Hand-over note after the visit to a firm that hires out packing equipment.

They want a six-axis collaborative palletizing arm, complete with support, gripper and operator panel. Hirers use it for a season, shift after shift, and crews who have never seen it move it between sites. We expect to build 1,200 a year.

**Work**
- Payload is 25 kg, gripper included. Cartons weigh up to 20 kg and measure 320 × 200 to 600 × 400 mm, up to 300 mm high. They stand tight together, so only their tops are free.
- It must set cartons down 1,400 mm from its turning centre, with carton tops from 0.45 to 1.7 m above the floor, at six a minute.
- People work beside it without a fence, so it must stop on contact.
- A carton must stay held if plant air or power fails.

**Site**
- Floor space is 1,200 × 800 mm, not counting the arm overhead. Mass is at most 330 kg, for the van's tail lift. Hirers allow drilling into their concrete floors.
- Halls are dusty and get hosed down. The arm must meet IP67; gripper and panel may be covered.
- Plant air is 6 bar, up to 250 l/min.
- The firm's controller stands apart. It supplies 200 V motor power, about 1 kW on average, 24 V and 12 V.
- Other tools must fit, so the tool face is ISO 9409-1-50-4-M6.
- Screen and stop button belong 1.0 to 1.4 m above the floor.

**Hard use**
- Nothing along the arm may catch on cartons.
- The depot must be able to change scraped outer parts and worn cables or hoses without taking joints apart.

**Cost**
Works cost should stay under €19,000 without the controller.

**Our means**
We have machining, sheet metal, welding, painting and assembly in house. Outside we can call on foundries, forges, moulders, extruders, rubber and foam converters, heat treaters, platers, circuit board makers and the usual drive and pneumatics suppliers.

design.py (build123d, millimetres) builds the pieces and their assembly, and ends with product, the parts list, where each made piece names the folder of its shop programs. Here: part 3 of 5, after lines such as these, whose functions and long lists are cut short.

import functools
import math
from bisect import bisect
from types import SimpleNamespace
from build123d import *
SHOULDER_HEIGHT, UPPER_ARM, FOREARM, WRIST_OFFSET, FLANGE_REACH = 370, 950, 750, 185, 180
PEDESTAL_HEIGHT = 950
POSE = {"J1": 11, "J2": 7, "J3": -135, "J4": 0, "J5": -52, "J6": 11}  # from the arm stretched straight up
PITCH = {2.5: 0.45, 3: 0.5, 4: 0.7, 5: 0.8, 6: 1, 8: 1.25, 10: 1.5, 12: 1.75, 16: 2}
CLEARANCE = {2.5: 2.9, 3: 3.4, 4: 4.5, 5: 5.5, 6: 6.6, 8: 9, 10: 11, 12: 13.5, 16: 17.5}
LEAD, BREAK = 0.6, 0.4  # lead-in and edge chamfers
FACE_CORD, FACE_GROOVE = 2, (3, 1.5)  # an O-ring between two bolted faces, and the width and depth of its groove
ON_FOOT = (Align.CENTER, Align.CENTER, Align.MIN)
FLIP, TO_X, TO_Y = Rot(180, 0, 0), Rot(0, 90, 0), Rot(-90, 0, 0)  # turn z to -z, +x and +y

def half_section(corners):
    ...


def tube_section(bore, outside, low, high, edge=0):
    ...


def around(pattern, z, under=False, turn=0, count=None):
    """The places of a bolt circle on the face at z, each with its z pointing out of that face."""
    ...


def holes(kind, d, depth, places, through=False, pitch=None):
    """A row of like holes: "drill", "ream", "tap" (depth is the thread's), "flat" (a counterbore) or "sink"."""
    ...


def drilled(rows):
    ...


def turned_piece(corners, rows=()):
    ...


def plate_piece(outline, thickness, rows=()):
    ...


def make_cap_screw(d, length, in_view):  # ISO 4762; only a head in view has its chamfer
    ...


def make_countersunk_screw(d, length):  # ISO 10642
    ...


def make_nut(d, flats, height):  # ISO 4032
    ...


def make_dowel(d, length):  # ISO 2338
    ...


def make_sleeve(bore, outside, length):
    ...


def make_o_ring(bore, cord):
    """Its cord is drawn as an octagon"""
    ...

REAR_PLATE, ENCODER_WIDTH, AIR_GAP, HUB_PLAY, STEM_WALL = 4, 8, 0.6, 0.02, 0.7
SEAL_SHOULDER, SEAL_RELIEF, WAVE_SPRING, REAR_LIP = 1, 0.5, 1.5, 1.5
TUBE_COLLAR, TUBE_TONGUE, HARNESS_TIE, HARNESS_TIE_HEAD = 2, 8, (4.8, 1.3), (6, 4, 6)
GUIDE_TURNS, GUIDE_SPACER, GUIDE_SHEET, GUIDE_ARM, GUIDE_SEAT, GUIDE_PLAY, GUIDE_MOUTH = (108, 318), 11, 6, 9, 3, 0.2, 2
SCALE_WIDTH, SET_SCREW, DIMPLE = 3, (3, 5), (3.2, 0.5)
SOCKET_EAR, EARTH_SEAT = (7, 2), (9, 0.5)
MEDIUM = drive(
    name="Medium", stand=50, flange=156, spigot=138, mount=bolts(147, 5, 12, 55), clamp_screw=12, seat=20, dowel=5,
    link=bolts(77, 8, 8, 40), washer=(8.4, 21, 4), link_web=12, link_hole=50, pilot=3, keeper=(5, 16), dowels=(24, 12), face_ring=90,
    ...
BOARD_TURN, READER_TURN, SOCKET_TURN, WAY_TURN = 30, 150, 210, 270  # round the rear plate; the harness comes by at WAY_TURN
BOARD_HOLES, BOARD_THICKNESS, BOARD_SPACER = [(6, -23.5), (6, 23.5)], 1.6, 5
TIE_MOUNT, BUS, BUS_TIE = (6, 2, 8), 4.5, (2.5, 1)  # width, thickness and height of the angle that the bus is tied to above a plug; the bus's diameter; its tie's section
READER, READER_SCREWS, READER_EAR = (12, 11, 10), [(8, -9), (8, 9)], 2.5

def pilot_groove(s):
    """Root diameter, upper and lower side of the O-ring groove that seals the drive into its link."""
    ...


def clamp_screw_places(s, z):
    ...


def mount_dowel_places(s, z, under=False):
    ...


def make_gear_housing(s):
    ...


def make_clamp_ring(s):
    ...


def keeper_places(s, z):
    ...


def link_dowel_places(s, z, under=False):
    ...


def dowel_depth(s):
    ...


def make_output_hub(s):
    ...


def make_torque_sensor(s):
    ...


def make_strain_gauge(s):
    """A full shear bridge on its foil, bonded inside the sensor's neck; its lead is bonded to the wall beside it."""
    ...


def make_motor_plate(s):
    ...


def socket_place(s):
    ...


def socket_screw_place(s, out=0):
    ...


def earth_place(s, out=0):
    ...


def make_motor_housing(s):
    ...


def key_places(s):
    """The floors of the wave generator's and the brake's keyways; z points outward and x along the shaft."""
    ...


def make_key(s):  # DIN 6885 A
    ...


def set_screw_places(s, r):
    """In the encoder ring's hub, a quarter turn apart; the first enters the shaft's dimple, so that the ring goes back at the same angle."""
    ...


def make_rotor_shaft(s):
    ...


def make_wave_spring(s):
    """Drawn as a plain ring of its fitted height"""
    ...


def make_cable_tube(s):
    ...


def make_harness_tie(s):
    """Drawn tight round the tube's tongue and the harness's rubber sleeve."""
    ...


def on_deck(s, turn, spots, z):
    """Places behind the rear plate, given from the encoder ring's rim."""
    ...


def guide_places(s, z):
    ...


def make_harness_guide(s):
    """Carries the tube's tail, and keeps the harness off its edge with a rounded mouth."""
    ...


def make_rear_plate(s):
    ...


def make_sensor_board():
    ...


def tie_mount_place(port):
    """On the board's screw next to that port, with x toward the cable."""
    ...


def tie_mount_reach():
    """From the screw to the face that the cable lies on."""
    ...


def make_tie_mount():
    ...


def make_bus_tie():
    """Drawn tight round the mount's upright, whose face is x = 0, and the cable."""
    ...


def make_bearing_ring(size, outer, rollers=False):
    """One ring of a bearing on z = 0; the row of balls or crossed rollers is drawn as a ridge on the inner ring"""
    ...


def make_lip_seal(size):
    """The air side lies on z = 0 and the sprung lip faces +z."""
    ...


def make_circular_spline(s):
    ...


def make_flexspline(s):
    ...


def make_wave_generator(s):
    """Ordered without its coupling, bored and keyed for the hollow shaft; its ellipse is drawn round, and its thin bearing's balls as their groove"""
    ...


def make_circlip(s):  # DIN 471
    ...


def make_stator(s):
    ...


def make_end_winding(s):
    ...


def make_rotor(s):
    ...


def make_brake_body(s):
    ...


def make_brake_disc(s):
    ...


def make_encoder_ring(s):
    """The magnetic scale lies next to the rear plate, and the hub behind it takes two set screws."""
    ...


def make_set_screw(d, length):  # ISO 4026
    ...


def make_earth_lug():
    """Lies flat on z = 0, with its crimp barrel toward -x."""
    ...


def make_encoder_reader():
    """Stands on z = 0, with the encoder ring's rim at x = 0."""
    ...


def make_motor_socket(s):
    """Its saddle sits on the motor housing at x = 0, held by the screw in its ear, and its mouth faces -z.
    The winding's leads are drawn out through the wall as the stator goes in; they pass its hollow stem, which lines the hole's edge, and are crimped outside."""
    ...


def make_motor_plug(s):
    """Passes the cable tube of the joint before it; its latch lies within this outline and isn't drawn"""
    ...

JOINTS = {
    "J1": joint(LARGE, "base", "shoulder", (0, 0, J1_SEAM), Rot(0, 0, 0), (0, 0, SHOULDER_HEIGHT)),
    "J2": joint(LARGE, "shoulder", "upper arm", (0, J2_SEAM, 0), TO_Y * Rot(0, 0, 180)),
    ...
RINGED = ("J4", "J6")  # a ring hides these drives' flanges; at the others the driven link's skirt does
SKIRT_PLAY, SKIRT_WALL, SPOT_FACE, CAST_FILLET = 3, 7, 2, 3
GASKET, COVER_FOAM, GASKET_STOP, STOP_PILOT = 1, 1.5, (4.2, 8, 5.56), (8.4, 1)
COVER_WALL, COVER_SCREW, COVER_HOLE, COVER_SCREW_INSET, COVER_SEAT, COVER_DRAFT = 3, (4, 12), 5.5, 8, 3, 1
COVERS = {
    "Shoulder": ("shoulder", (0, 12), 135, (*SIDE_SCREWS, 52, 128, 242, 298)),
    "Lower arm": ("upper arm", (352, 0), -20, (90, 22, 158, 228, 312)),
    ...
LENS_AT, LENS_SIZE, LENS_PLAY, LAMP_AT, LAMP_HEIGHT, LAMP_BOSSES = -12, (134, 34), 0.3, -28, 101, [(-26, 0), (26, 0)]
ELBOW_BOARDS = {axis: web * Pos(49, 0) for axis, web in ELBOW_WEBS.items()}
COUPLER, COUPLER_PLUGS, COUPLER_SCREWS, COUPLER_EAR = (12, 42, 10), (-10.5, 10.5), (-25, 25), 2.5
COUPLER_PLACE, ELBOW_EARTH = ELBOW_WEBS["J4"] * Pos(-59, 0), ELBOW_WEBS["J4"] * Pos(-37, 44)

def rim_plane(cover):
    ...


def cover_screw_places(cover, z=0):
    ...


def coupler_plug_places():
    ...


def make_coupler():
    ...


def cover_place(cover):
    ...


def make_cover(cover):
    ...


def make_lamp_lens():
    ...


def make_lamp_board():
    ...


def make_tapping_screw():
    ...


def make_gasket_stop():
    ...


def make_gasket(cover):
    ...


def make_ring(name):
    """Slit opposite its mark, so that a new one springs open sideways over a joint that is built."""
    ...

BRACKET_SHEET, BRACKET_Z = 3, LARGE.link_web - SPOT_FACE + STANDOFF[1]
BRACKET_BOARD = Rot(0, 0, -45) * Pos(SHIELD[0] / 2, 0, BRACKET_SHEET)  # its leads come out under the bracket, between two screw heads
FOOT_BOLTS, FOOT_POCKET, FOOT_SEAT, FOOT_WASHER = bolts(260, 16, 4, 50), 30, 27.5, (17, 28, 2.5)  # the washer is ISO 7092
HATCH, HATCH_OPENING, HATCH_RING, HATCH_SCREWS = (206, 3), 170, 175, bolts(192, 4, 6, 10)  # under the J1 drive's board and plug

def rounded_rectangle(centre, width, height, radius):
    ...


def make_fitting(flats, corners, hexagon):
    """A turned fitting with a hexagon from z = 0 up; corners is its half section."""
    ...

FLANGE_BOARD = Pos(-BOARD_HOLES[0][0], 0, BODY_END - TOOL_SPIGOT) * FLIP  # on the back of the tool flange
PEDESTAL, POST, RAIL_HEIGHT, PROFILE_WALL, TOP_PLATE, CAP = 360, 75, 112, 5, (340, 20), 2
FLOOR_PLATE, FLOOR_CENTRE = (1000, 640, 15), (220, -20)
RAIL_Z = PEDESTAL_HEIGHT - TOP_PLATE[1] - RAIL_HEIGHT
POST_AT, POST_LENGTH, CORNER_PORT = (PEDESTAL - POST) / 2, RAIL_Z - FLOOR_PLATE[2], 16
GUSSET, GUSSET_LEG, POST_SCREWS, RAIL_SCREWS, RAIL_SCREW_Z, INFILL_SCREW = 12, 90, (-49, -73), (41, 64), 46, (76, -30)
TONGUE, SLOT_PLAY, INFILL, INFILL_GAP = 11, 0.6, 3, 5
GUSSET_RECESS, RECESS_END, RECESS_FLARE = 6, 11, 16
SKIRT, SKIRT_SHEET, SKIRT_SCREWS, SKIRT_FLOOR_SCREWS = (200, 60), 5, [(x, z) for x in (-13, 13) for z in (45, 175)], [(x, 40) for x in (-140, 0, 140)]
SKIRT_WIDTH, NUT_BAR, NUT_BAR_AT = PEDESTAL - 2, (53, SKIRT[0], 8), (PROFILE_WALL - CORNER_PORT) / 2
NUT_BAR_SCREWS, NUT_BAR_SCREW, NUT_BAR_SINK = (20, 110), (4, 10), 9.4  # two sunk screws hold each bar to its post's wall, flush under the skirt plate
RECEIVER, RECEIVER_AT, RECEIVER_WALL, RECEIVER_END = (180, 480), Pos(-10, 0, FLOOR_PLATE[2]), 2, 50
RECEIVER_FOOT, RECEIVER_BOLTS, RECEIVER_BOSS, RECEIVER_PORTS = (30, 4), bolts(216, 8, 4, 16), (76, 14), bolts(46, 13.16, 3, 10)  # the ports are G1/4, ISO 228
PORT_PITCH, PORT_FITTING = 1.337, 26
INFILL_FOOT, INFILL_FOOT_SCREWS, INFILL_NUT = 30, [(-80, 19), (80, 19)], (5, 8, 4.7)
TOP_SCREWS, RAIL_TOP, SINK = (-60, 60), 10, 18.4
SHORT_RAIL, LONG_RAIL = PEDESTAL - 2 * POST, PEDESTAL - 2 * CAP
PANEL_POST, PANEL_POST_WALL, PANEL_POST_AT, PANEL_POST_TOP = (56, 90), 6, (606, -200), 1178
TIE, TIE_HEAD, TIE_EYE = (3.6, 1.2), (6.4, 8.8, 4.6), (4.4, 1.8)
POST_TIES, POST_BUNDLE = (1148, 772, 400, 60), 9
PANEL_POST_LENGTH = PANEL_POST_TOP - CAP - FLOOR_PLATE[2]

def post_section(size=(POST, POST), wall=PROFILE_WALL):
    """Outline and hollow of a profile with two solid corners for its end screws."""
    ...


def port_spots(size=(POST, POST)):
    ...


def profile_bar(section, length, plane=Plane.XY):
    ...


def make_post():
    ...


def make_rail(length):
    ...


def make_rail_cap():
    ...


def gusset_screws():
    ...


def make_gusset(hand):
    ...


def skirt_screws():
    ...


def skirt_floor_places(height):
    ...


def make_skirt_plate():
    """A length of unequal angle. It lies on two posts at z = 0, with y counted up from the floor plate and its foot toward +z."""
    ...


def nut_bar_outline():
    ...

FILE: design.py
def nut_bar_holes():
    return [holes("tap", 8, NUT_BAR[2], [Pos(x, y, NUT_BAR[2]) for x, y in SKIRT_SCREWS], True),
            holes("tap", NUT_BAR_SCREW[0], NUT_BAR[2], [Pos(0, y, NUT_BAR[2]) for y in NUT_BAR_SCREWS], True)]


def make_nut_bar():
    """Screwed to the inside of a post's outer wall, while its end is held at the post's open foot."""
    return plate_piece(nut_bar_outline(), NUT_BAR[2], nut_bar_holes())


def infill_screws():
    return [(k * INFILL_SCREW[0], INFILL_SCREW[1]) for k in (-1, 1)]


def infill_foot_places(height):
    return [Pos(x, height - POST_LENGTH, z) * TO_Y for x, z in INFILL_FOOT_SCREWS]


def make_infill():
    """Hangs behind two gussets, with y counted from the rails' underside; its foot is bent inward and stands on the floor plate."""
    t = INFILL
    with BuildPart() as infill:
        with BuildSketch(Plane.YZ):
            with BuildLine():
                FilletPolyline((-INFILL_GAP, t / 2), (t / 2 - POST_LENGTH, t / 2), (t / 2 - POST_LENGTH, INFILL_FOOT), radius=1.5 * t)
            trace(line_width=t)
        extrude(amount=SHORT_RAIL / 2 - 1, both=True)
        add(drilled([holes("drill", CLEARANCE[6], t, [Pos(x, y, t) for x, y in infill_screws()] + infill_foot_places(t), True)]), mode=Mode.SUBTRACT)
    return infill.part


def sides():
    return [Rot(0, 0, 90 * k) for k in range(4)]


def inner_faces():
    """Behind each outer wall, at the rails' underside; z points inward."""
    return [side * Pos(0, PEDESTAL / 2 - PROFILE_WALL, RAIL_Z) * Plane.XZ.location for side in sides()]


def foot_faces():
    """On each outer wall, at the floor plate; z points inward."""
    return [side * Pos(0, PEDESTAL / 2, FLOOR_PLATE[2]) * Plane.XZ.location for side in sides()]


def top_screw_places(z):
    return [side * Pos(x, POST_AT, z) for side in sides() for x in TOP_SCREWS]


def top_plate_outline():
    with BuildSketch(mode=Mode.PRIVATE) as outline:
        RectangleRounded(TOP_PLATE[0], TOP_PLATE[0], 3)
        Circle(HATCH[0] / 2 + 1, mode=Mode.SUBTRACT)  # the base's hatch comes out downward
    return outline.sketch


def top_plate_holes():
    thick = TOP_PLATE[1]
    return [holes("tap", FOOT_BOLTS.size, thick, around(FOOT_BOLTS, thick, turn=45), True), holes("drill", CLEARANCE[8], thick, top_screw_places(thick), True),
            holes("sink", SINK, 0, top_screw_places(thick))]


def make_top_plate():
    return plate_piece(top_plate_outline(), TOP_PLATE[1], top_plate_holes())


def floor_screw_places():
    return [side * Pos(POST_AT + x, POST_AT + y) * FLIP for side in sides() for x, y in port_spots()] + [Pos(*PANEL_POST_AT) * Pos(x, y) * FLIP for x, y in port_spots(PANEL_POST)]


def floor_plate_outline():
    with BuildSketch(mode=Mode.PRIVATE) as outline, Locations(FLOOR_CENTRE):
        RectangleRounded(*FLOOR_PLATE[:2], 20)
        with GridLocations((FLOOR_PLATE[0] - 80) / 2, FLOOR_PLATE[1] - 80, 3, 2):
            Circle(9, mode=Mode.SUBTRACT)  # M16 floor anchors
    return outline.sketch


def floor_plate_holes():
    feet = [face * Pos(0, 0, GUSSET) * place for face in inner_faces()[::2] for place in infill_foot_places(0)]
    return [holes("drill", CLEARANCE[8], FLOOR_PLATE[2], floor_screw_places(), True), holes("sink", SINK, 0, floor_screw_places()), holes("tap", 5, FLOOR_PLATE[2], feet, True),
            holes("tap", 10, FLOOR_PLATE[2], [face * place for face in foot_faces() for place in skirt_floor_places(0)], True),
            holes("tap", RECEIVER_BOLTS.size, FLOOR_PLATE[2], [RECEIVER_AT * place for place in around(RECEIVER_BOLTS, 0, turn=45)], True)]


def make_floor_plate():
    return plate_piece(floor_plate_outline(), FLOOR_PLATE[2], floor_plate_holes())


def receiver_ports():
    """Outlet, inlet and pressure switch."""
    return around(RECEIVER_PORTS, RECEIVER[1] + RECEIVER_BOSS[1])


def make_receiver():
    """Stands on its foot ring at z = 0; its ends are dished to a radius of its diameter. Their knuckles, the safety valve and the drain aren't drawn"""
    (d, high), (ring, thick), t = RECEIVER, RECEIVER_FOOT, RECEIVER_WALL
    with BuildPart() as receiver:
        for inset, mode in ((0, Mode.ADD), (t, Mode.SUBTRACT)):
            sweep = math.degrees(math.asin((d / 2 - inset) / (d - inset)))
            with BuildSketch(Plane.XZ):
                with BuildLine():
                    ends = CenterArc((0, ring + d), d - inset, -90, sweep), CenterArc((0, high - d), d - inset, 90, -sweep)
                    for k in (0, 1):
                        Line(*(end @ k for end in ends))
                make_face()
            revolve(axis=Axis.Z, mode=mode)
            if not inset:
                revolve(half_section(tube_section(d - 5 * t, d - 3 * t, 0, ring + RECEIVER_END)), Axis.Z)
                revolve(half_section(tube_section(0, RECEIVER_BOSS[0], high - RECEIVER_END, high + RECEIVER_BOSS[1])), Axis.Z)
        with BuildSketch(), PolarLocations(RECEIVER_BOLTS.circle / 2 - 12, RECEIVER_BOLTS.count, 45):
            SlotCenterToCenter(24, 22)
        extrude(amount=thick)
        add(drilled([holes("drill", CLEARANCE[RECEIVER_BOLTS.size], thick, around(RECEIVER_BOLTS, thick, turn=45), True),
                     holes("drill", RECEIVER_PORTS.size, RECEIVER_BOSS[1] + 3 * t, receiver_ports(), True)]), mode=Mode.SUBTRACT)
    return receiver.part


def make_receiver_fitting(tube):
    """Screws into a port of the receiver, and takes an 8 mm tube at its top, or else a cable."""
    d, length = RECEIVER_PORTS.size, RECEIVER_PORTS.length
    way = [(8, PORT_FITTING), (8, 10), (6, 10), (6, -length)] if tube else [(0, PORT_FITTING), (0, 0), (6, 0), (6, -length)]
    return make_fitting(17, [(d, -length, BREAK), (d, 0), (16, 0), (16, PORT_FITTING, 1), *way], 7)


# ---------------------------------------------------------------- operator panel; its back is z = 0, and x runs down its slope
PANEL, PANEL_TILT, PANEL_SHEET = (266, 340, 40), 44, 2
DISPLAY, DISPLAY_AT, DISPLAY_BOSS, BEZEL = (176, 264), (-22, 0), 10, 7
STOP_AT, STOP_HOLE, STOP_DEPTH = (98, 19), 16.2, 28  # in the far side wall
STOP_PLACE = Pos(STOP_AT[0], PANEL[1] / 2, STOP_AT[1]) * TO_Y
GROMMET = (11, 16, 21, 17.6, 2)  # bore, hole, outer flange, the barb that snaps through, and the thickness of both
BRACKET_WINDOW = 48  # keeps the bracket's edge away from the cable, and lets a finger seat the grommet
VESA = [(DISPLAY_AT[0] + x, y) for x in (-37.5, 37.5) for y in (-37.5, 37.5)]  # VESA 75
BRACKET_PLATE, BRACKET_WIDTH, BRACKET_BEND, BRACKET_ARM, BRACKET_LEG, BRACKET_SCREWS = 4, 90, 34, -70, 118, (53, 103)
BRACKET_TOP = PANEL_POST_TOP + 18
PANEL_PLACE = Pos(PANEL_POST_AT[0] + (PANEL_POST[0] + BRACKET_PLATE) / 2, PANEL_POST_AT[1], BRACKET_TOP) * Rot(0, PANEL_TILT, 0) * Pos(-BRACKET_BEND, 0, BRACKET_PLATE / 2)


def tie_eye(bundle):
    return Pos(-(bundle + TIE[1] + TIE_HEAD[0]) / 2, 0, -(bundle + TIE_HEAD[2]) / 2 - 2 * TIE_EYE[0]) * TO_X


def make_cable_tie(bundle):
    """Closed round the y axis, with its head toward -x, where its eye lies flat against the wall."""
    with BuildPart() as tie:
        with Locations((-(bundle + TIE[1]) / 2, 0, -bundle / 2)):
            Box(*TIE_HEAD)
        with BuildSketch(Plane.XZ):
            Circle(bundle / 2 + TIE[1])
            Rectangle(bundle / 2 + TIE[1], bundle / 2 + TIE[1], align=(Align.MAX, Align.MAX))
        extrude(amount=TIE[0] / 2, both=True)
        Cylinder(bundle / 2, 2 * TIE_HEAD[1], rotation=(90, 0, 0), mode=Mode.SUBTRACT)
        with BuildSketch(Plane(tie_eye(bundle))):
            SlotCenterPoint((-TIE_EYE[0], 0), (0, 0), 2 * TIE_EYE[0])
            Circle(TIE_EYE[0] / 2, mode=Mode.SUBTRACT)
        extrude(amount=TIE_EYE[1])
    return tie.part


def post_tie_places():
    """From the post's foot; each has y along the cables and -x toward the post."""
    return [Pos(-(PANEL_POST[0] + POST_BUNDLE + TIE[1] + TIE_HEAD[0]) / 2, 0, z - FLOOR_PLATE[2]) * Rot(0, 0, 180) * Rot(90, 0, 0) for z in POST_TIES]


def panel_post_holes():
    return [holes("tap", 8, 18, [Pos(x, y) * FLIP for x, y in port_spots(PANEL_POST)]),
            holes("tap", 6, PANEL_POST_WALL, [Pos(PANEL_POST[0] / 2, 0, BRACKET_TOP - FLOOR_PLATE[2] - z) * TO_X for z in BRACKET_SCREWS], True),
            holes("tap", 4, PANEL_POST_WALL, [place * tie_eye(POST_BUNDLE) for place in post_tie_places()], True)]


def make_panel_post():
    with BuildPart() as post:
        add(profile_bar(post_section(PANEL_POST, PANEL_POST_WALL), PANEL_POST_LENGTH))
        add(drilled(panel_post_holes()), mode=Mode.SUBTRACT)
    return post.part


def post_cap_outline():
    return rounded_rectangle((0, 0), *PANEL_POST, 2)


def make_post_cap():
    return plate_piece(post_cap_outline(), CAP)


def bracket_leg_places():
    return [Pos(BRACKET_BEND, 0, -BRACKET_PLATE / 2) * Rot(0, 90 - PANEL_TILT, 0) * Pos(x, 0, BRACKET_PLATE / 2) for x in BRACKET_SCREWS]

def make_panel_bracket():
    t = BRACKET_PLATE
    corner = Vector(BRACKET_BEND, -t / 2)
    with BuildPart() as bracket:
        with BuildSketch(Plane.XZ):
            with BuildLine():
                FilletPolyline((BRACKET_ARM, -t / 2), corner, corner + Vector(BRACKET_LEG, 0).rotate(Axis.Z, PANEL_TILT - 90), radius=1.5 * t)
            trace(line_width=t)
        extrude(amount=BRACKET_WIDTH / 2, both=True)
        add(drilled([holes("drill", CLEARANCE[4], t, [Pos(x, y) for x, y in VESA], True), holes("drill", CLEARANCE[6], t, bracket_leg_places(), True),
                     holes("drill", BRACKET_WINDOW, t, [Pos(*DISPLAY_AT)], True)]), mode=Mode.SUBTRACT)
    return bracket.part


def panel_back_outline():
    with BuildSketch(mode=Mode.PRIVATE) as outline:
        RectangleRounded(*PANEL[:2], 4)
        with Locations(*VESA):
            Circle(CLEARANCE[4] / 2, mode=Mode.SUBTRACT)
        with Locations(DISPLAY_AT):
            Circle(GROMMET[1] / 2, mode=Mode.SUBTRACT)
    return outline.sketch


def make_panel_back():
    return plate_piece(panel_back_outline(), PANEL_SHEET)


def panel_face_outline(inset):
    with BuildSketch(mode=Mode.PRIVATE) as outline:
        Rectangle(PANEL[0] - 2 * inset, PANEL[1] - 2 * inset)
        add(rounded_rectangle(DISPLAY_AT, DISPLAY[0] + 1, DISPLAY[1] + 1, 4), mode=Mode.SUBTRACT)
    return outline.sketch


def make_panel_case():
    t, top = PANEL_SHEET, PANEL[2]
    with BuildPart() as case:
        extrude(Pos(0, 0, top) * panel_face_outline(2 * t), -t)
        for k, side in enumerate(sides()):
            half, length = PANEL[k % 2] / 2, PANEL[1 - k % 2] - 4 * t - 1
            with BuildSketch(Plane(side * Plane.XZ.location)):
                with BuildLine():
                    FilletPolyline((half - 3 * t, top - t / 2), (half - t / 2, top - t / 2), (half - t / 2, t), radius=1.5 * t)
                trace(line_width=t)
            extrude(amount=length / 2, both=True)
        add(drilled([holes("drill", STOP_HOLE, t, [STOP_PLACE], True)]), mode=Mode.SUBTRACT)
    return case.part


def make_grommet():
    bore, hole, flange, barb, lip = GROMMET
    return turned_piece([(bore, -lip, BREAK), (flange, -lip, 1), (flange, 0), (hole, 0), (hole, PANEL_SHEET), (barb, PANEL_SHEET), (hole - 1, PANEL_SHEET + lip), (bore, PANEL_SHEET + lip, BREAK)])


def make_touch_display():
    with BuildPart() as display:
        extrude(Pos(0, 0, PANEL[2]) * rounded_rectangle(DISPLAY_AT, *DISPLAY, 4), PANEL_SHEET + DISPLAY_BOSS - PANEL[2])
        with Locations(*((x, y, PANEL_SHEET) for x, y in VESA)):
            Cylinder(6, DISPLAY_BOSS, align=ON_FOOT)
        extrude(Pos(0, 0, PANEL[2]) * rounded_rectangle(DISPLAY_AT, DISPLAY[0] + 2 * BEZEL, DISPLAY[1] + 2 * BEZEL, 6), 2)
        add(drilled([holes("flat", 4, 9, [Pos(x, y, PANEL_SHEET) * FLIP for x, y in VESA])]), mode=Mode.SUBTRACT)
    return display.part


def make_stop_button_body():
    return turned_piece([(0, 5), (20, 5, 1), (20, 0), (16, 0), (16, -STOP_DEPTH), (0, -STOP_DEPTH)])


def make_stop_button_head():
    return turned_piece([(0, 27), (30, 27, 3), (30, 15), (14, 13), (14, 5), (0, 5)])


def make_stop_button_nut():
    return make_sleeve(16, 20, 4)


# ---------------------------------------------------------------- parts list and order of assembly
FRAME = {"base": Pos(0, 0, PEDESTAL_HEIGHT)}
FRAME["shoulder"] = FRAME["base"] * Pos(0, 0, SHOULDER_HEIGHT) * Rot(0, 0, POSE["J1"])
FRAME["upper arm"] = FRAME["shoulder"] * Rot(0, POSE["J2"], 0)
FRAME["elbow"] = FRAME["upper arm"] * Pos(0, 0, UPPER_ARM) * Rot(0, POSE["J3"], 0)
FRAME["forearm"] = FRAME["elbow"] * Rot(0, 0, POSE["J4"])
FRAME["wrist"] = FRAME["forearm"] * Pos(0, WRIST_OFFSET, FOREARM) * Rot(0, POSE["J5"], 0)
FRAME["flange"] = FRAME["wrist"] * Pos(0, 0, FLANGE_REACH) * Rot(0, 0, POSE["J6"])
WORLD = Location()
# axis: half its range, its middle from the stretched arm, degrees a second, gear ratio; N m rated (motor x ratio x 0.7 to 0.77), and the gear's peak and average limits
AXES = {"J1": (180, 0, 80, 160, 1330, 2390, 1570), "J2": (180, 0, 80, 160, 1330, 2390, 1570), "J3": (270, -90, 120, 160, 490, 840, 586),
        "J4": (190, 0, 180, 100, 300, 730, 484), "J5": (180, 0, 180, 100, 87, 204, 140), "J6": (225, 0, 180, 100, 87, 204, 140)}
ALUMINIUM, CAST_ALUMINIUM, PROFILE, SHEET_ALUMINIUM = "aluminium 6061-T6", "aluminium A356", "aluminium 6063-T6", "aluminium 5052-H32"
ALLOY_STEEL, WHITE, GREEN = "alloy steel 42CrMo4", "#f3f2ee", "#7fd24c plastic"
PLATED = [(4, 12), (5, 20), (6, 10), (8, 16), (10, 16), (16, 50)]  # screws in view are zinc plated
# Screws in the drives and links are class 12.9. Screws and ports are set with thread locker, which also seals the threads that reach grease or weather; those in plastic and at earths go in dry.
# Flange sealant fills the gap under each clamp ring and lies on the connector box's face, and retaining compound holds both rings of each front shaft bearing along its axis. None is drawn
SHAPES, PIECES, PLACES, BODIES, JOINS, ORDER = {}, {}, {}, {link: [] for link in FRAME}, [], []
UNITS = {  # names and grams of the bought units of each drive size
    "Large": dict(gear_grams=(2350, 950, 1400), motor="10.8 N m, 2.4 kW", motor_grams=(1190, 300, 720), bearing_grams=(1510, 1110),
                  ball_grams=(60, 50), preload=200, brake="20 N m", brake_grams=(1650, 280), ring_grams=110),
    "Medium": dict(gear_grams=(850, 340, 510), motor="4 N m, 1.3 kW", motor_grams=(560, 105, 240), bearing_grams=(420, 330),
                   ball_grams=(28, 24), preload=120, brake="7 N m", brake_grams=(680, 130), ring_grams=70),
    "Small": dict(gear_grams=(190, 100, 130), motor="1.25 N m, 390 W", motor_grams=(230, 26, 90), bearing_grams=(170, 130),
                  ball_grams=(14, 12), preload=70, brake="1.5 N m", brake_grams=(220, 40), ring_grams=35),
}


def made(name, material, finish, make, *sizes, **more):
    if name not in PIECES:
        SHAPES[name], PIECES[name] = make(*sizes), {"folder": name.lower().replace(" ", "_"), "material": material, "finish": finish, **more}
    return name


def bought(name, sold_as, make, *sizes, **more):
    if name not in PIECES:
        SHAPES[name], PIECES[name] = make(*sizes), {"bought": sold_as, **more}
    return name


def fit(name, body, frame, places=(WORLD,)):
    """Sets copies of a piece on a body, and gives their names."""
    first = len(PLACES.setdefault(name, []))
    PLACES[name] += [frame * place for place in places]
    names = [f"{name}-{k + 1}" for k in range(first, len(PLACES[name]))]
    BODIES.setdefault(body, []).extend(names)
    return names


def copies(name):
    return [place * SHAPES[name] for place in PLACES[name]]


def point(frame, *spot):
    return [round(v, 4) for v in (frame * Pos(*spot)).position]


def direction(frame, *way):
    return [round(v, 6) for v in ((frame * Pos(*way)).position - frame.position).normalized()]


def put(names, frame=None, travel=0, way=(0, 0, 1)):
    """A step: the copies come in along way of that frame; a negative travel brings them from the other side."""
    return {"put": names} if frame is None else {"put": names, "from": direction(frame, *(v * travel for v in way)), "travel": abs(travel)}


def brought(names, frame, *moves):
    """A step whose way in is several straight moves in that frame, given from the place outward."""
    return {"put": names, "path": [[round(v, 4) for v in (frame * Pos(*move)).position - frame.position] for move in moves]}


def group(name, steps):
    ORDER.append({"group": name, "steps": steps})
    return [f"@{name}"]


def join(names, other, how):
    JOINS.extend([name, other[0], how] for name in names)
    return names


def screws(d, length, body, frame, places):
    """The step that drives socket cap screws home."""
    in_view = (d, length) in PLATED
    name = bought(f"Screw M{d}x{length}", f"ISO4762 M{d}x{length}", make_cap_screw, d, length, in_view, **({"finish": "zinc steel"} if in_view else {}))
    return put(fit(name, body, frame, places), frame * places[0], length + d)


def countersunk(d, length):
    return bought(f"Countersunk screw M{d}x{length}", f"ISO10642 M{d}x{length}", make_countersunk_screw, d, length)


def dowel(d, length, body, frame, places):
    return fit(bought(f"Dowel {d}x{length}", f"ISO2338 {d}x{length}", make_dowel, d, length), body, frame, places)


def o_rings(bore, cord, body, frame, places):
    return fit(bought(f"O ring {bore:g}x{cord:g}", f"ORING {bore:g}x{cord:g}", make_o_ring, bore, cord), body, frame, places)


def by(size):
    return " x ".join(f"{v:g}" for v in size)


def male(d, pitch, length):
    return [{"male": True, "d": d, "pitch": pitch, "from": [0, 0, 0], "to": [0, 0, -length]}]


def deck_board(axis):
    j = JOINTS[axis]
    return j.holder, j.seat * on_deck(j.size, BOARD_TURN, [(0, 0)], j.size.deck)[0]


# The boards in their order along the bus: the link that carries each, and the place that its spacers stand on. Each reads only gauges and encoders that turn with it
BOARDS = {"base": deck_board("J1"), "shoulder": deck_board("J2"), "upper arm": ("upper arm", JOINTS["J2"].output * Pos(0, 0, BRACKET_Z) * BRACKET_BOARD),
          "elbow J3": ("elbow", ELBOW_BOARDS["J3"]), "elbow J4": ("elbow", ELBOW_BOARDS["J4"]), "forearm": deck_board("J5"), "wrist": deck_board("J6"), "flange": ("flange", FLANGE_BOARD)}


TIED_PORTS = {"shoulder": ["bus out"], "upper arm": ["bus out"], "elbow J4": ["bus out"], "forearm": ["bus in", "bus out"], "wrist": ["bus in"]}  # where a twisting length of the bus ends
TIE_MOUNTS = []


def spacer(length):
    name = {BOARD_SPACER: "Board spacer", GUIDE_SPACER: "Guide spacer"}.get(length, "Mount spacer")
    return bought(name, f"spacer sleeve 3.2 x 6 x {length}", make_sleeve, 3.2, 6, length, material="brass", finish="nickel")


def mount_board(name, screw, travel=20):
    """Beside a tied port, a longer screw also holds a tie mount, on a spacer that lifts it over the plug."""
    link, place = BOARDS[name]
    at, spots = FRAME[link] * place, [Pos(x, y) for x, y in BOARD_HOLES]
    top, mounts = at * Pos(0, 0, BOARD_SPACER + BOARD_THICKNESS), [tie_mount_place(port) for port in TIED_PORTS.get(name, [])]
    plain = [spot for spot in spots if all(spot.position != mount.position for mount in mounts)]
    steps = [put(fit(spacer(BOARD_SPACER), link, at, spots), at, travel), put(fit(made("Sensor board", "FR4", "green plastic", make_sensor_board), link, at * Pos(0, 0, BOARD_SPACER)), at, travel)]
    if plain:
        steps.append(screws(3, screw, link, top, plain))
    if mounts:
        long, lift = {10: (20, 8), 12: (25, GUIDE_SPACER)}[screw]
        angles = fit(bought("Tie mount", "right-angle cable tie mount for an M3 screw", make_tie_mount, material="PA6", finish="white plastic"), link, top * Pos(0, 0, lift), mounts)
        TIE_MOUNTS.extend((angle, link, top * Pos(0, 0, lift) * mount) for angle, mount in zip(angles, mounts))
        steps += [put(fit(spacer(lift), link, top, mounts), at, travel), put(angles, at, travel), screws(3, long, link, top * Pos(0, 0, lift + TIE_MOUNT[1]), mounts)]
    return steps


def tie_bus():
    """The steps that tie the plugged bus to its mounts, so that no twist reaches a plug."""
    tie = bought("Bus tie", f"nylon cable tie {BUS_TIE[0]} x 100", make_bus_tie, material="PA6", finish="black plastic")
    return [put(join(fit(tie, link, at * Pos(tie_mount_reach(), 0, sum(TIE_MOUNT[1:]) / 2)), [angle], "tie"), at, 10) for angle, link, at in TIE_MOUNTS]


def earth_washer():
    return bought("Earth washer", "serrated lock washer DIN 6798 A M4", make_sleeve, 4.3, 8, 1, material="spring steel", finish="zinc steel")


def earth_point(body, at):
    """The steps that screw an earth lead's lug onto bare metal."""
    lug = bought("Earth lug", "ring terminal M4, 1.5 mm2", make_earth_lug, material="copper", finish="yellow plastic")
    return [put(fit(earth_washer(), body, at), at, 20), put(fit(lug, body, at * Pos(0, 0, 1)), at, 20), screws(4, 8, body, at, [Pos(0, 0, 2)])]


def tie_harness(axis):
    """The steps that tie the harness to the mouth of a drive's tube, before the next link goes on."""
    j = JOINTS[axis]
    s, out = j.size, FRAME[j.driven] * j.output * Pos(0, 0, j.size.floor + TUBE_COLLAR)
    tube = [f"{s.name} cable tube-{len(PLACES[f'{s.name} cable tube'])}"]
    sleeve = fit(bought(f"{s.name} harness sleeve", f"slit rubber sleeve {by((s.bundle, s.tube[0], TUBE_TONGUE))}", make_sleeve, s.bundle, s.tube[0], TUBE_TONGUE, material="rubber NBR", finish="black rubber"), j.driven, out)
    tie = fit(bought(f"{s.name} harness tie", f"nylon cable tie {HARNESS_TIE[0]} x 200", make_harness_tie, s, material="PA6", finish="white plastic"), j.driven, out * Pos(0, 0, TUBE_TONGUE / 2))
    return [put(join(sleeve, tie, "tie"), out, 40), put(join(tie, tube, "tie"), out, 40)]


def build_drive(axis):
    """Builds a drive on the bench. Gives its group, and the copies that the rest of the product names."""
    j = JOINTS[axis]
    s, n, unit, fixed, moving, rotor = j.size, j.size.name, UNITS[j.size.name], j.holder, j.driven, f"{axis} rotor"
    at, out = FRAME[fixed] * j.seat, FRAME[moving] * j.output
    motor = f"frameless torque motor {s.motor[2]} x {s.stack}, bore {s.motor[0]}, {unit['motor']}, 200 V winding"
    gear = f"strain wave reducer, high-torque cup component set {s.gear_size}, {AXES[axis][3]} to 1, {AXES[axis][6]} N m average, {AXES[axis][5]} N m peak"
    gear_name = n if AXES[axis][3] == max(AXES[a][3] for a in AXES if JOINTS[a].size is s) else f"{n} fast"
    brake = f"spring-applied brake {unit['brake']}, 24 V, hollow, bore {s.journal}, {by(s.brake)}"
    encoder = f"magnetic encoder ring and reader {s.encoder}, bore {s.journal}, absolute 18 bit, 5 V 150 mA, RS-485 bus, battery-backed turns"
    connector = f"keyed latching motor connector, 6 poles, {by(s.socket[:2])}, 250 V {s.amps} A"

    def bearing(title, sold_as, size, rollers, grams, bodies, z):
        return [fit(bought(f"{n} {title} {ring} ring", sold_as, make_bearing_ring, size, ring == "outer", rollers, material="bearing steel", finish="ground steel", grams=g), body, at, [Pos(0, 0, z)])
                for ring, g, body in zip(("outer", "inner"), grams, bodies)]

    def shaft_bearing(z):
        return bearing("shaft bearing", f"thin section bearing {by(s.shaft_bearing)}, radial, sealed, C3", s.shaft_bearing, False, unit["ball_grams"], (fixed, rotor), z)

    def seal(title, size, place, body=fixed):
        rubber = "NBR" if title == "output" else "FKM"  # the others run at the motor's speed
        sold_as = f"rotary shaft seal {by(size)}, type {'G' if title == 'tube' else 'A'}, {rubber}"
        return fit(bought(f"{n} {title} seal", sold_as, make_lip_seal, size, material=f"rubber {rubber}", finish="black rubber"), body, at, [place])

    def o_ring(bore, z):
        return o_rings(bore, s.cord, fixed, at, [Pos(0, 0, z)])

    def key(place):
        return fit(bought(f"{n} key", f"parallel key DIN 6885 A {by((s.key[0], *s.key))}", make_key, s, material="steel C45", finish="steel"), rotor, at, [place])

    shaft = fit(made(f"{n} rotor shaft", ALLOY_STEEL, "bright steel", make_rotor_shaft, s), rotor, at)
    magnets = fit(bought(f"{n} motor rotor", motor, make_rotor, s, material="steel ring with neodymium magnets", finish="nickel", grams=unit["motor_grams"][2]), rotor, at)
    front, rear = shaft_bearing(s.front_bearing - s.shaft_bearing[2]), shaft_bearing(s.rear_bearing - s.shaft_bearing[2])
    plate = fit(made(f"{n} motor plate", "steel C45", "bright steel", make_motor_plate, s), fixed, at)
    # The front bearing is pressed by its outer ring into the bare plate, which lies on the anvil. Both then go onto the shaft, which stands on its rear end,
    # under a sleeve that reaches the inner ring through the plate's throat before the seal is in; so neither force passes the balls
    end_shield = group(f"{axis} motor plate with bearing", [put(plate), put(join(front[0], plate, "press") + front[1], at, -20)])
    join(front[1], shaft, "press")
    spindle = group(f"{axis} spindle", [
        put(shaft), put(join(magnets, shaft, "glue"), at, 90), put(join(seal("tube", s.tube_seal, Pos(0, 0, s.tip - s.tube_seal[2]), rotor), shaft, "press"), at, 20),
        put(end_shield, at, 60), put(rear[0] + join(rear[1], shaft, "press"), at, -60)])

    case = fit(made(f"{n} motor housing", ALUMINIUM, "aluminium", make_motor_housing, s), fixed, at)
    stator = fit(bought(f"{n} motor stator", motor, make_stator, s, material="laminated silicon steel", finish="steel", grams=unit["motor_grams"][0]), fixed, at)
    windings = fit(bought(f"{n} motor winding", motor, make_end_winding, s, material="copper, potted", finish="copper", grams=unit["motor_grams"][1]), fixed, at,
                   [Pos(0, 0, s.stack_front), Pos(0, 0, s.stack_back) * FLIP])
    cam = fit(bought(f"{gear_name} wave generator", gear, make_wave_generator, s, material="bearing steel", finish="bright steel", grams=unit["gear_grams"][2]), rotor, at)
    clip = fit(bought(f"{n} circlip", f"external circlip DIN 471 {s.journal} x {s.clip[1]:g}", make_circlip, s, material="spring steel", finish="blackened steel", flexible=True), rotor, at)
    spring = fit(bought(f"{n} wave spring", f"wave spring washer for a bearing of {s.shaft_bearing[1]}, free height {2 * WAVE_SPRING:g}, {unit['preload']} N at {WAVE_SPRING:g}", make_wave_spring, s,
                        material="spring steel", finish="blackened steel"), fixed, at, [Pos(0, 0, s.motor_back + REAR_LIP)])
    socket = fit(bought(f"{n} motor socket", connector, make_motor_socket, s, material="PA6-GF30 V0", finish="black plastic"), fixed, at, [socket_place(s)])
    servo = group(f"{axis} motor", [
        put(case), put(spring, at, 70), put(join(stator, case, "glue") + windings, at, 60), put(spindle, at, 120),
        put(join(seal("shaft", s.shaft_seal, Pos(0, 0, s.seal_back)), plate, "press"), at, 50), put(key(key_places(s)[0]), at, 20, (1, 0, 0)), put(join(cam, shaft, "press"), at, 40), put(join(clip, shaft, "snap"), at, 10), put(o_ring(s.o_ring, s.gear_back - s.recess / 2), at, 40)])

    housing = fit(made(f"{n} gear housing", "steel C45", "nickel", make_gear_housing, s), fixed, at)
    rollers = bearing("output bearing", f"crossed roller bearing {by(s.bearing)}, split outer ring", s.bearing, True, unit["bearing_grams"], (fixed, moving), s.bearing_foot)
    hub = fit(made(f"{n} output hub", ALLOY_STEEL, "bright steel", make_output_hub, s), moving, out)
    pin = dowel(s.dowel, s.dowels[0], moving, out, link_dowel_places(s, s.bearing_top - dowel_depth(s)))
    carrier = group(f"{axis} bearing", [put(hub), put(rollers[0] + rollers[1], at, 40), put(join(pin, hub, "press"), at, 30)])
    sensor = fit(made(f"{n} torque sensor", ALLOY_STEEL, "bright steel", make_torque_sensor, s), moving, out)
    gauges = fit(bought(f"{n} strain gauge", "foil strain gauge, full shear bridge, 1000 ohm, 5 V, balanced to 1 mV/V", make_strain_gauge, s, material="polyimide", finish="orange plastic", grams=0.2), moving, out, [WORLD, Rot(0, 0, 180)])
    gauged = group(f"{axis} sensor", [put(sensor), put(join(gauges, sensor, "glue"), out, 40)])
    ring = fit(made(f"{n} clamp ring", "steel C45", "nickel", make_clamp_ring, s), fixed, at)
    sealed = group(f"{axis} clamp ring", [put(ring), put(join(seal("output", s.seal, Pos(0, 0, s.collar_top) * FLIP), ring, "press"), at, 20)])
    cup = fit(bought(f"{gear_name} flexspline", gear, make_flexspline, s, material="alloy steel", finish="bright steel", grams=unit["gear_grams"][1]), moving, out)
    spline = fit(bought(f"{gear_name} circular spline", gear, make_circular_spline, s, material="cast iron", finish="grey steel", grams=unit["gear_grams"][0]), fixed, at)
    coil = fit(bought(f"{n} brake body", brake, make_brake_body, s, material="mild steel S235", finish="zinc steel", grams=unit["brake_grams"][0]), fixed, at)
    lining = fit(bought(f"{n} brake disc", brake, make_brake_disc, s, material="steel hub, disc with linings", finish="dark grey steel", grams=unit["brake_grams"][1]), rotor, at)
    deck = fit(made(f"{n} rear plate", "mild steel S235", "zinc steel", make_rear_plate, s), fixed, at, [Pos(0, 0, s.deck)])
    taps = [{"male": False, "d": SET_SCREW[0], "pitch": PITCH[SET_SCREW[0]], "from": point(place, 0, 0, SET_SCREW[1] + 0.5), "to": point(place, 0, 0, 0)} for place in set_screw_places(s, s.journal / 2)]
    scale_ring = fit(bought(f"{n} encoder ring", encoder, make_encoder_ring, s, material="steel with a magnetic rim", finish="blackened steel", grams=unit["ring_grams"], threads=taps), rotor, at)
    grubs = [place * Pos(0, 0, -sunk) for place, sunk in zip(set_screw_places(s, s.journal / 2 + SET_SCREW[1]), (DIMPLE[1], HUB_PLAY / 2))]
    grub = bought("Set screw M3x5", "ISO4026 M3x5", make_set_screw, *SET_SCREW)
    reader = fit(bought(f"{n} encoder reader", encoder, make_encoder_reader, material="zinc die casting", finish="zinc", grams=10), fixed, at, on_deck(s, READER_TURN, [(0, 0)], s.deck))
    plug = fit(bought(f"{n} motor plug", connector, make_motor_plug, s, material="PA6-GF30 V0", finish="white plastic"), fixed, at, [socket_place(s)])
    tube = fit(made(f"{n} cable tube", ALLOY_STEEL, "bright steel", make_cable_tube, s), moving, out)
    pillars = fit(spacer(GUIDE_SPACER), fixed, at, guide_places(s, s.deck))
    guide = fit(made(f"{n} harness guide", "acetal (POM)", "white plastic", make_harness_guide, s), fixed, at, [Pos(0, 0, s.guide_back)])
    root, upper, lower = pilot_groove(s)
    whole = group(f"{axis} drive", [
        put(housing), put(carrier, at, 50), put(sealed, at, 40), screws(s.mount.size, s.clamp_screw, fixed, at, clamp_screw_places(s, s.screw_seat)),
        put(gauged, at, 70), screws(*s.keeper, moving, out, keeper_places(s, -s.keeper[0] - 1)),
        put(cup, at, -80), screws(s.flex.size, s.flex.length, moving, out, around(s.flex, s.cup_top - s.boss[2], True)),
        put(join(tube, sensor, "press"), at, -s.tube_end),  # while the cup is open, so that a hollow anvil backs the sensor's crown and no force passes its neck or the output bearing
        put(o_ring(s.o_ring, s.gear_front + s.recess / 2), at, s.tube_end), put(spline, at, s.tube_end), put(servo, at, s.tube_end),
        screws(s.gear_screws.size, s.gear_screws.length, fixed, at, around(s.gear_screws, s.plate_back - s.case_flange, True)),
        put(socket, at * socket_place(s), 30, (1, 0, 0)), screws(3, 8, fixed, at, [socket_screw_place(s, SOCKET_EAR[1])]), *earth_point(fixed, at * earth_place(s)),
        put(key(key_places(s)[1]), at, 20, (1, 0, 0)), put(coil + lining, at, -50), put(deck, at, -20),
        screws(s.brake_screws.size, s.brake_screws.length, fixed, at, around(s.brake_screws, s.deck, True, 90)),
        put(scale_ring, at, -20), *(put(fit(grub, rotor, at * place), at * place, 10) for place in grubs),
        put(reader, at, -20), screws(3, 6, fixed, at, on_deck(s, READER_TURN, READER_SCREWS, s.deck - READER_EAR)),
        *(mount_board(fixed, 10) if s is not MEDIUM else []), put(plug, at, -60),
        put(pillars, at, -30), put(guide, at, -20), screws(3, 20, fixed, at, guide_places(s, s.guide_back)),
        put(o_ring(root, (upper + lower) / 2), at, -80 + s.tube_end / 2), put(o_rings(s.face_ring, FACE_CORD, moving, out, [Pos(0, 0, -FACE_GROOVE[1] / 2)]), out, 20)])
    DRIVES.append({"joint": axis, "by": stator + magnets, "rated": AXES[axis][4], "peak": AXES[axis][5], "speed": AXES[axis][2], "brake": True})
    COUPLES.append({"follows": rotor, "drive": axis, "ratio": AXES[axis][3] * (1 if axis == "J4" else -1), "between": cam + cup, "unit": True})
    return whole, housing


DRIVES, COUPLES = [], []


def mount_drive(axis, link):
    """The steps that bolt a drive into the link that holds it, with its ring if it has one."""
    j = JOINTS[axis]
    s, at = j.size, FRAME[j.holder] * j.seat
    whole, housing = build_drive(axis)
    steps = [put(join(dowel(s.dowel, s.dowels[1], j.holder, at, mount_dowel_places(s, -s.stand - s.dowels[1] / 2)), link, "press"), at, 20),
             put(whole, at, -s.tube_end), screws(s.mount.size, s.mount.length, j.holder, at, around(s.mount, s.screw_seat))]
    if axis in RINGED:
        ring = fit(made(f"{j.holder.capitalize()} ring", "PC-ABS", GREEN, make_ring, j.holder.capitalize()), j.holder, at, [Pos(0, 0, -s.stand)])
        steps.append(put(join(ring, housing, "glue"), at, s.stand + 10))
    return steps + (tie_harness(axis) if axis in ("J2", "J3", "J6") else [])  # J1's tie follows the connector box; J4 and J5 have none, so that the wrist's three axes share one long twist


def bolt_on(axis, names, way=1):
    """The steps that bring a link and a drive's output together."""
    j = JOINTS[axis]
    s, out = j.size, FRAME[j.driven] * j.output
    washer = bought(f"{s.name} link washer", f"hardened thick washer {by(s.washer)}, 300 HV", make_sleeve, *s.washer, material="steel C45", finish="blackened steel")
    return [put(names, out, way * (s.stand + 20)), put(fit(washer, j.driven, out, around(s.link, s.link_web - SPOT_FACE)), out, 20),
            screws(s.link.size, s.link.length, j.driven, out, around(s.link, s.link_web - SPOT_FACE + s.washer[2]))]


def wire_elbow():
    link, at = "elbow", FRAME["elbow"] * COUPLER_PLACE
    sold_as = f"keyed latching motor coupler with two plugs, 6 poles, {by(MEDIUM.socket[:2])}, 250 V {MEDIUM.amps} A"
    coupler = fit(bought("Motor coupler", sold_as, make_coupler, material="PA6-GF30 V0", finish="black plastic"), link, at)
    plugs = fit(bought("Coupler plug", sold_as, make_motor_plug, MEDIUM, material="PA6-GF30 V0", finish="white plastic"), link, at, coupler_plug_places())
    return [*mount_board("elbow J3", 12), *mount_board("elbow J4", 12), *earth_point(link, FRAME[link] * ELBOW_EARTH),
            put(coupler, at, 20), screws(3, 8, link, at, [Pos(0, y, COUPLER_EAR) for y in COUPLER_SCREWS]), put(plugs, at, 20)]


def close_up(cover):
    """The cover gets its stops and its gasket on the bench, and they stay with it."""
    link = COVERS[cover][0]
    rim, place = FRAME[link] * rim_plane(cover).location, FRAME[link] * cover_place(cover)
    shell = fit(made(f"{cover} cover", "PC-ABS", f"{WHITE} plastic", make_cover, cover), link, place)
    stop = bought("Gasket stop", "knurled flanged compression limiter for M4, for a hole 5.5 x 3, flange 8 x 2", make_gasket_stop, material="stainless steel 303", finish="stainless steel")
    gasket = fit(made(f"{cover} gasket", "foam", "light grey foam", make_gasket, cover), link, rim * Pos(0, 0, GASKET - COVER_FOAM))  # closed-cell EPDM with an adhesive back, drawn unsqueezed
    steps = [put(shell), put(join(fit(stop, link, FRAME[link], cover_screw_places(cover)), shell, "press"), rim, -20), put(join(gasket, shell, "glue"), rim, -20)]
    if cover == "Shoulder":
        lamp = place * Pos(0, LAMP_AT, LAMP_HEIGHT - BOARD_THICKNESS)
        steps[1:1] = [
            put(join(fit(made("Lamp lens", "PC", "#9ba1a6 plastic", make_lamp_lens), link, place), shell, "glue"), place, -150),
            put(fit(made("Lamp board", "FR4", "green plastic", make_lamp_board), link, lamp), place, -100),
            put(fit(bought("Tapping screw", "TAPPING 2.9x9.5", make_tapping_screw), link, lamp, [Pos(x, y) * FLIP for x, y in LAMP_BOSSES]), place, -100)]
    return [put(group(f"{cover.lower()} cover with gasket", steps), rim, 120), screws(*COVER_SCREW, link, FRAME[link], cover_screw_places(cover, GASKET + COVER_SEAT))]


def build_receiver():
    d, ports = RECEIVER_PORTS.size, receiver_ports()
    taps = [{"male": False, "d": d, "pitch": PORT_PITCH, "from": point(port, 0, 0, 0), "to": point(port, 0, 0, -RECEIVER_BOSS[1])} for port in ports]
    vessel = bought("Air receiver", "upright air receiver 10 l, 11 bar, three ports G1/4, with foot, safety valve and drain", make_receiver, material="steel", finish="blue paint", grams=5000, threads=taps)
    fittings = [bought(name, sold_as, make_receiver_fitting, tube, material="brass", finish="nickel", threads=male(d, PORT_PITCH, RECEIVER_PORTS.length)) for name, sold_as, tube in (
        ("Receiver outlet", "push-in pneumatic fitting G1/4, 8 mm tube, 10 bar", True), ("Non-return valve", "pneumatic non-return valve G1/4, 8 mm push-in inlet, 10 bar", True),
        ("Pressure switch", "pneumatic pressure switch G1/4, opens under 5.6 bar, 24 V", False))]
    return group("receiver", [put(fit(vessel, "base", RECEIVER_AT)), *(put(fit(name, "base", RECEIVER_AT * port), WORLD, 20) for name, port in zip(fittings, ports))])

def build_pedestal():
    anodised = "clear anodised aluminium"
    floor = fit(made("Floor plate", "mild steel S235", "light grey paint", make_floor_plate), "base", WORLD)
    faces, posts = inner_faces(), []
    for k, side in enumerate(sides()):
        steps = [put(fit(made("Post", PROFILE, anodised, make_post), "base", side * Pos(POST_AT, POST_AT, FLOOR_PLATE[2])))]
        for face, hand, name in ((faces[k], 1, "Mirrored gusset"), (faces[k - 1], -1, "Gusset")):
            steps += [put(fit(made(name, ALUMINIUM, "aluminium", make_gusset, -hand), "base", face * Pos(0, 0, GUSSET) * Rot(0, 180, 0)), face, -60 * hand, (1, 0, 0)),
                      screws(8, 16, "base", face, [Pos(x * hand, y, -PROFILE_WALL) * FLIP for x, y in gusset_screws()[2:]])]
        for face, hand in ((foot_faces()[k], 1), (foot_faces()[k - 1], -1)):
            bar, sunk = face * Pos(hand * (POST_AT + NUT_BAR_AT), 0), (NUT_BAR_SINK - 2.24 * NUT_BAR_SCREW[0]) / 2
            steps += [put(fit(made("Nut bar", "mild steel S235", "zinc steel", make_nut_bar), "base", bar * Pos(0, 0, PROFILE_WALL)), WORLD, -NUT_BAR[1] - 10),
                      put(fit(countersunk(*NUT_BAR_SCREW), "base", bar, [Pos(0, y, sunk) * FLIP for y in NUT_BAR_SCREWS]), face, -20)]
        posts += group(f"corner {k + 1}", steps)
    panel_post = fit(made("Panel post", PROFILE, anodised, make_panel_post), "base", Pos(*PANEL_POST_AT, FLOOR_PLATE[2]))
    sunk, seat = countersunk(8, 30), Pos(0, 0, (2.24 * 8 - SINK) / 2)
    steps = [put(floor), *(put([post], WORLD, 50) for post in posts + panel_post), put(fit(sunk, "base", WORLD, [p * seat for p in floor_screw_places()]), WORLD, -40)]
    for face in foot_faces():
        steps += [put(fit(made("Skirt plate", "mild steel S235", "light grey paint", make_skirt_plate), "base", face * Rot(0, 180, 0)), face, -30),
                  screws(8, 20, "base", face, [Pos(x, y, -SKIRT_SHEET) * FLIP for x, y in skirt_screws()]), screws(10, 16, "base", face, skirt_floor_places(SKIRT_SHEET))]
    for k, (side, face) in enumerate(zip(sides(), faces)):
        rail = fit(made(*(("Long rail", PROFILE, anodised, make_rail, LONG_RAIL) if k % 2 else ("Short rail", PROFILE, anodised, make_rail, SHORT_RAIL))), "base", side * Pos(0, POST_AT, RAIL_Z))
        steps += [put(rail, WORLD, 130), screws(8, 16, "base", face, [Pos(x * hand, y, -PROFILE_WALL) * FLIP for hand in (-1, 1) for x, y in gusset_screws()[:2]])]
        for end in (-1, 1) * (k % 2):
            place = side * Pos(0, POST_AT, RAIL_Z) * Rot(0, 0, 90 - 90 * end) * Plane.YZ.offset(LONG_RAIL / 2).location
            steps.append(put(join(fit(made("Rail cap", SHEET_ALUMINIUM, anodised, make_rail_cap), "base", place), rail, "glue"), place, 20))
    for face in faces[::2]:
        sheet = fit(made("Infill sheet", SHEET_ALUMINIUM, "brushed aluminium", make_infill), "base", face * Pos(0, 0, GUSSET))
        feet = screws(5, 12, "base", face * Pos(0, 0, GUSSET), infill_foot_places(INFILL))["put"]
        nuts = fit(bought("Nut M5", "ISO4032 M5", make_nut, *INFILL_NUT), "base", face, [Pos(x, y, GUSSET + INFILL) for x, y in infill_screws()])
        inward, upward = (0, 0, 100), (0, PEDESTAL_HEIGHT, 0)
        steps += [brought(sheet, face, inward, upward), brought(feet, face, (0, 20, 0), inward, upward),
                  screws(5, 20, "base", face, [Pos(x, y, GUSSET_RECESS) * FLIP for x, y in infill_screws()]), brought(nuts, face, inward, upward)]
    steps += [put(build_receiver(), WORLD, PEDESTAL_HEIGHT), screws(RECEIVER_BOLTS.size, RECEIVER_BOLTS.length, "base", RECEIVER_AT, around(RECEIVER_BOLTS, RECEIVER_FOOT[1], turn=45))]
    top = Pos(0, 0, PEDESTAL_HEIGHT - TOP_PLATE[1])
    steps += [put(fit(made("Top plate", "mild steel S235", "grey paint", make_top_plate), "base", top), WORLD, 30), put(fit(sunk, "base", top, [p * seat for p in top_screw_places(TOP_PLATE[1])]), WORLD, 40)]

    at, stop = PANEL_PLACE, PANEL_PLACE * STOP_PLACE
    button = "emergency stop button 16 mm, 30 mm head, twist release, 2 NC, 24 V 2 A"
    case = fit(made("Panel case", "stainless steel 304", "brushed stainless steel", make_panel_case), "base", at)
    back = join(fit(made("Panel back", "stainless steel 304", "brushed stainless steel", make_panel_back), "base", at), case, "weld")  # TIG, stitched along the four edges
    grommet = bought("Grommet", "snap-in grommet, hole 16, bore 11, for 2 mm sheet", make_grommet, material="rubber EPDM", finish="black rubber")
    taps = [{"male": False, "d": 4, "pitch": PITCH[4], "from": [x, y, PANEL_SHEET], "to": [x, y, PANEL_SHEET + 9]} for x, y in VESA]
    panel = group("panel", [
        put(case), put(back, at, -20), put(join(fit(grommet, "base", at * Pos(*DISPLAY_AT)), back, "snap"), at, -20),
        put(fit(bought("Stop button body", button, make_stop_button_body, material="PA6", finish="yellow plastic", threads=male(16, 1, 9.5)), "base", stop)
            + fit(bought("Stop button head", button, make_stop_button_head, material="PA6", finish="red plastic"), "base", stop), stop, 40),
        brought(fit(bought("Stop button nut", "fixing ring M16 x 1", make_stop_button_nut, material="PA6", finish="black plastic",
                       threads=[{"male": False, "d": 16, "pitch": 1, "from": [0, 0, 0], "to": [0, 0, 4]}]), "base", stop * Pos(0, 0, -PANEL_SHEET) * FLIP), at, (0, -60, 0), (-80, 0, 0), (0, 0, 50)),
        put(fit(bought("Touch display", "touch panel PC 12 inch, 24 V 25 W, VESA 75", make_touch_display, material="glass and aluminium", finish="black glass", grams=1900, threads=taps), "base", at), at, 50)])
    foot, tie = Pos(*PANEL_POST_AT, FLOOR_PLATE[2]), bought("Post tie", "nylon tie 3.6 x 150 with an eye for an M4 screw", make_cable_tie, POST_BUNDLE, material="PA6", finish="black plastic")
    steps += [put(fit(tie, "base", foot, post_tie_places()), WORLD, -20, (1, 0, 0)), screws(4, 8, "base", foot, [place * tie_eye(POST_BUNDLE) * Pos(0, 0, TIE_EYE[1]) for place in post_tie_places()])]
    steps += [put(join(fit(made("Post cap", SHEET_ALUMINIUM, anodised, make_post_cap), "base", Pos(*PANEL_POST_AT, PANEL_POST_TOP - CAP)), panel_post, "glue"), WORLD, 20),
              put(fit(made("Panel bracket", "stainless steel 304", "brushed stainless steel", make_panel_bracket), "base", at), WORLD, 100, (1, 0, 0)),
              screws(6, 10, "base", at, bracket_leg_places()), put(panel, at, 30), screws(4, 12, "base", at, [Pos(x, y, -BRACKET_PLATE) * FLIP for x, y in VESA])]
    return group("pedestal", steps), floor
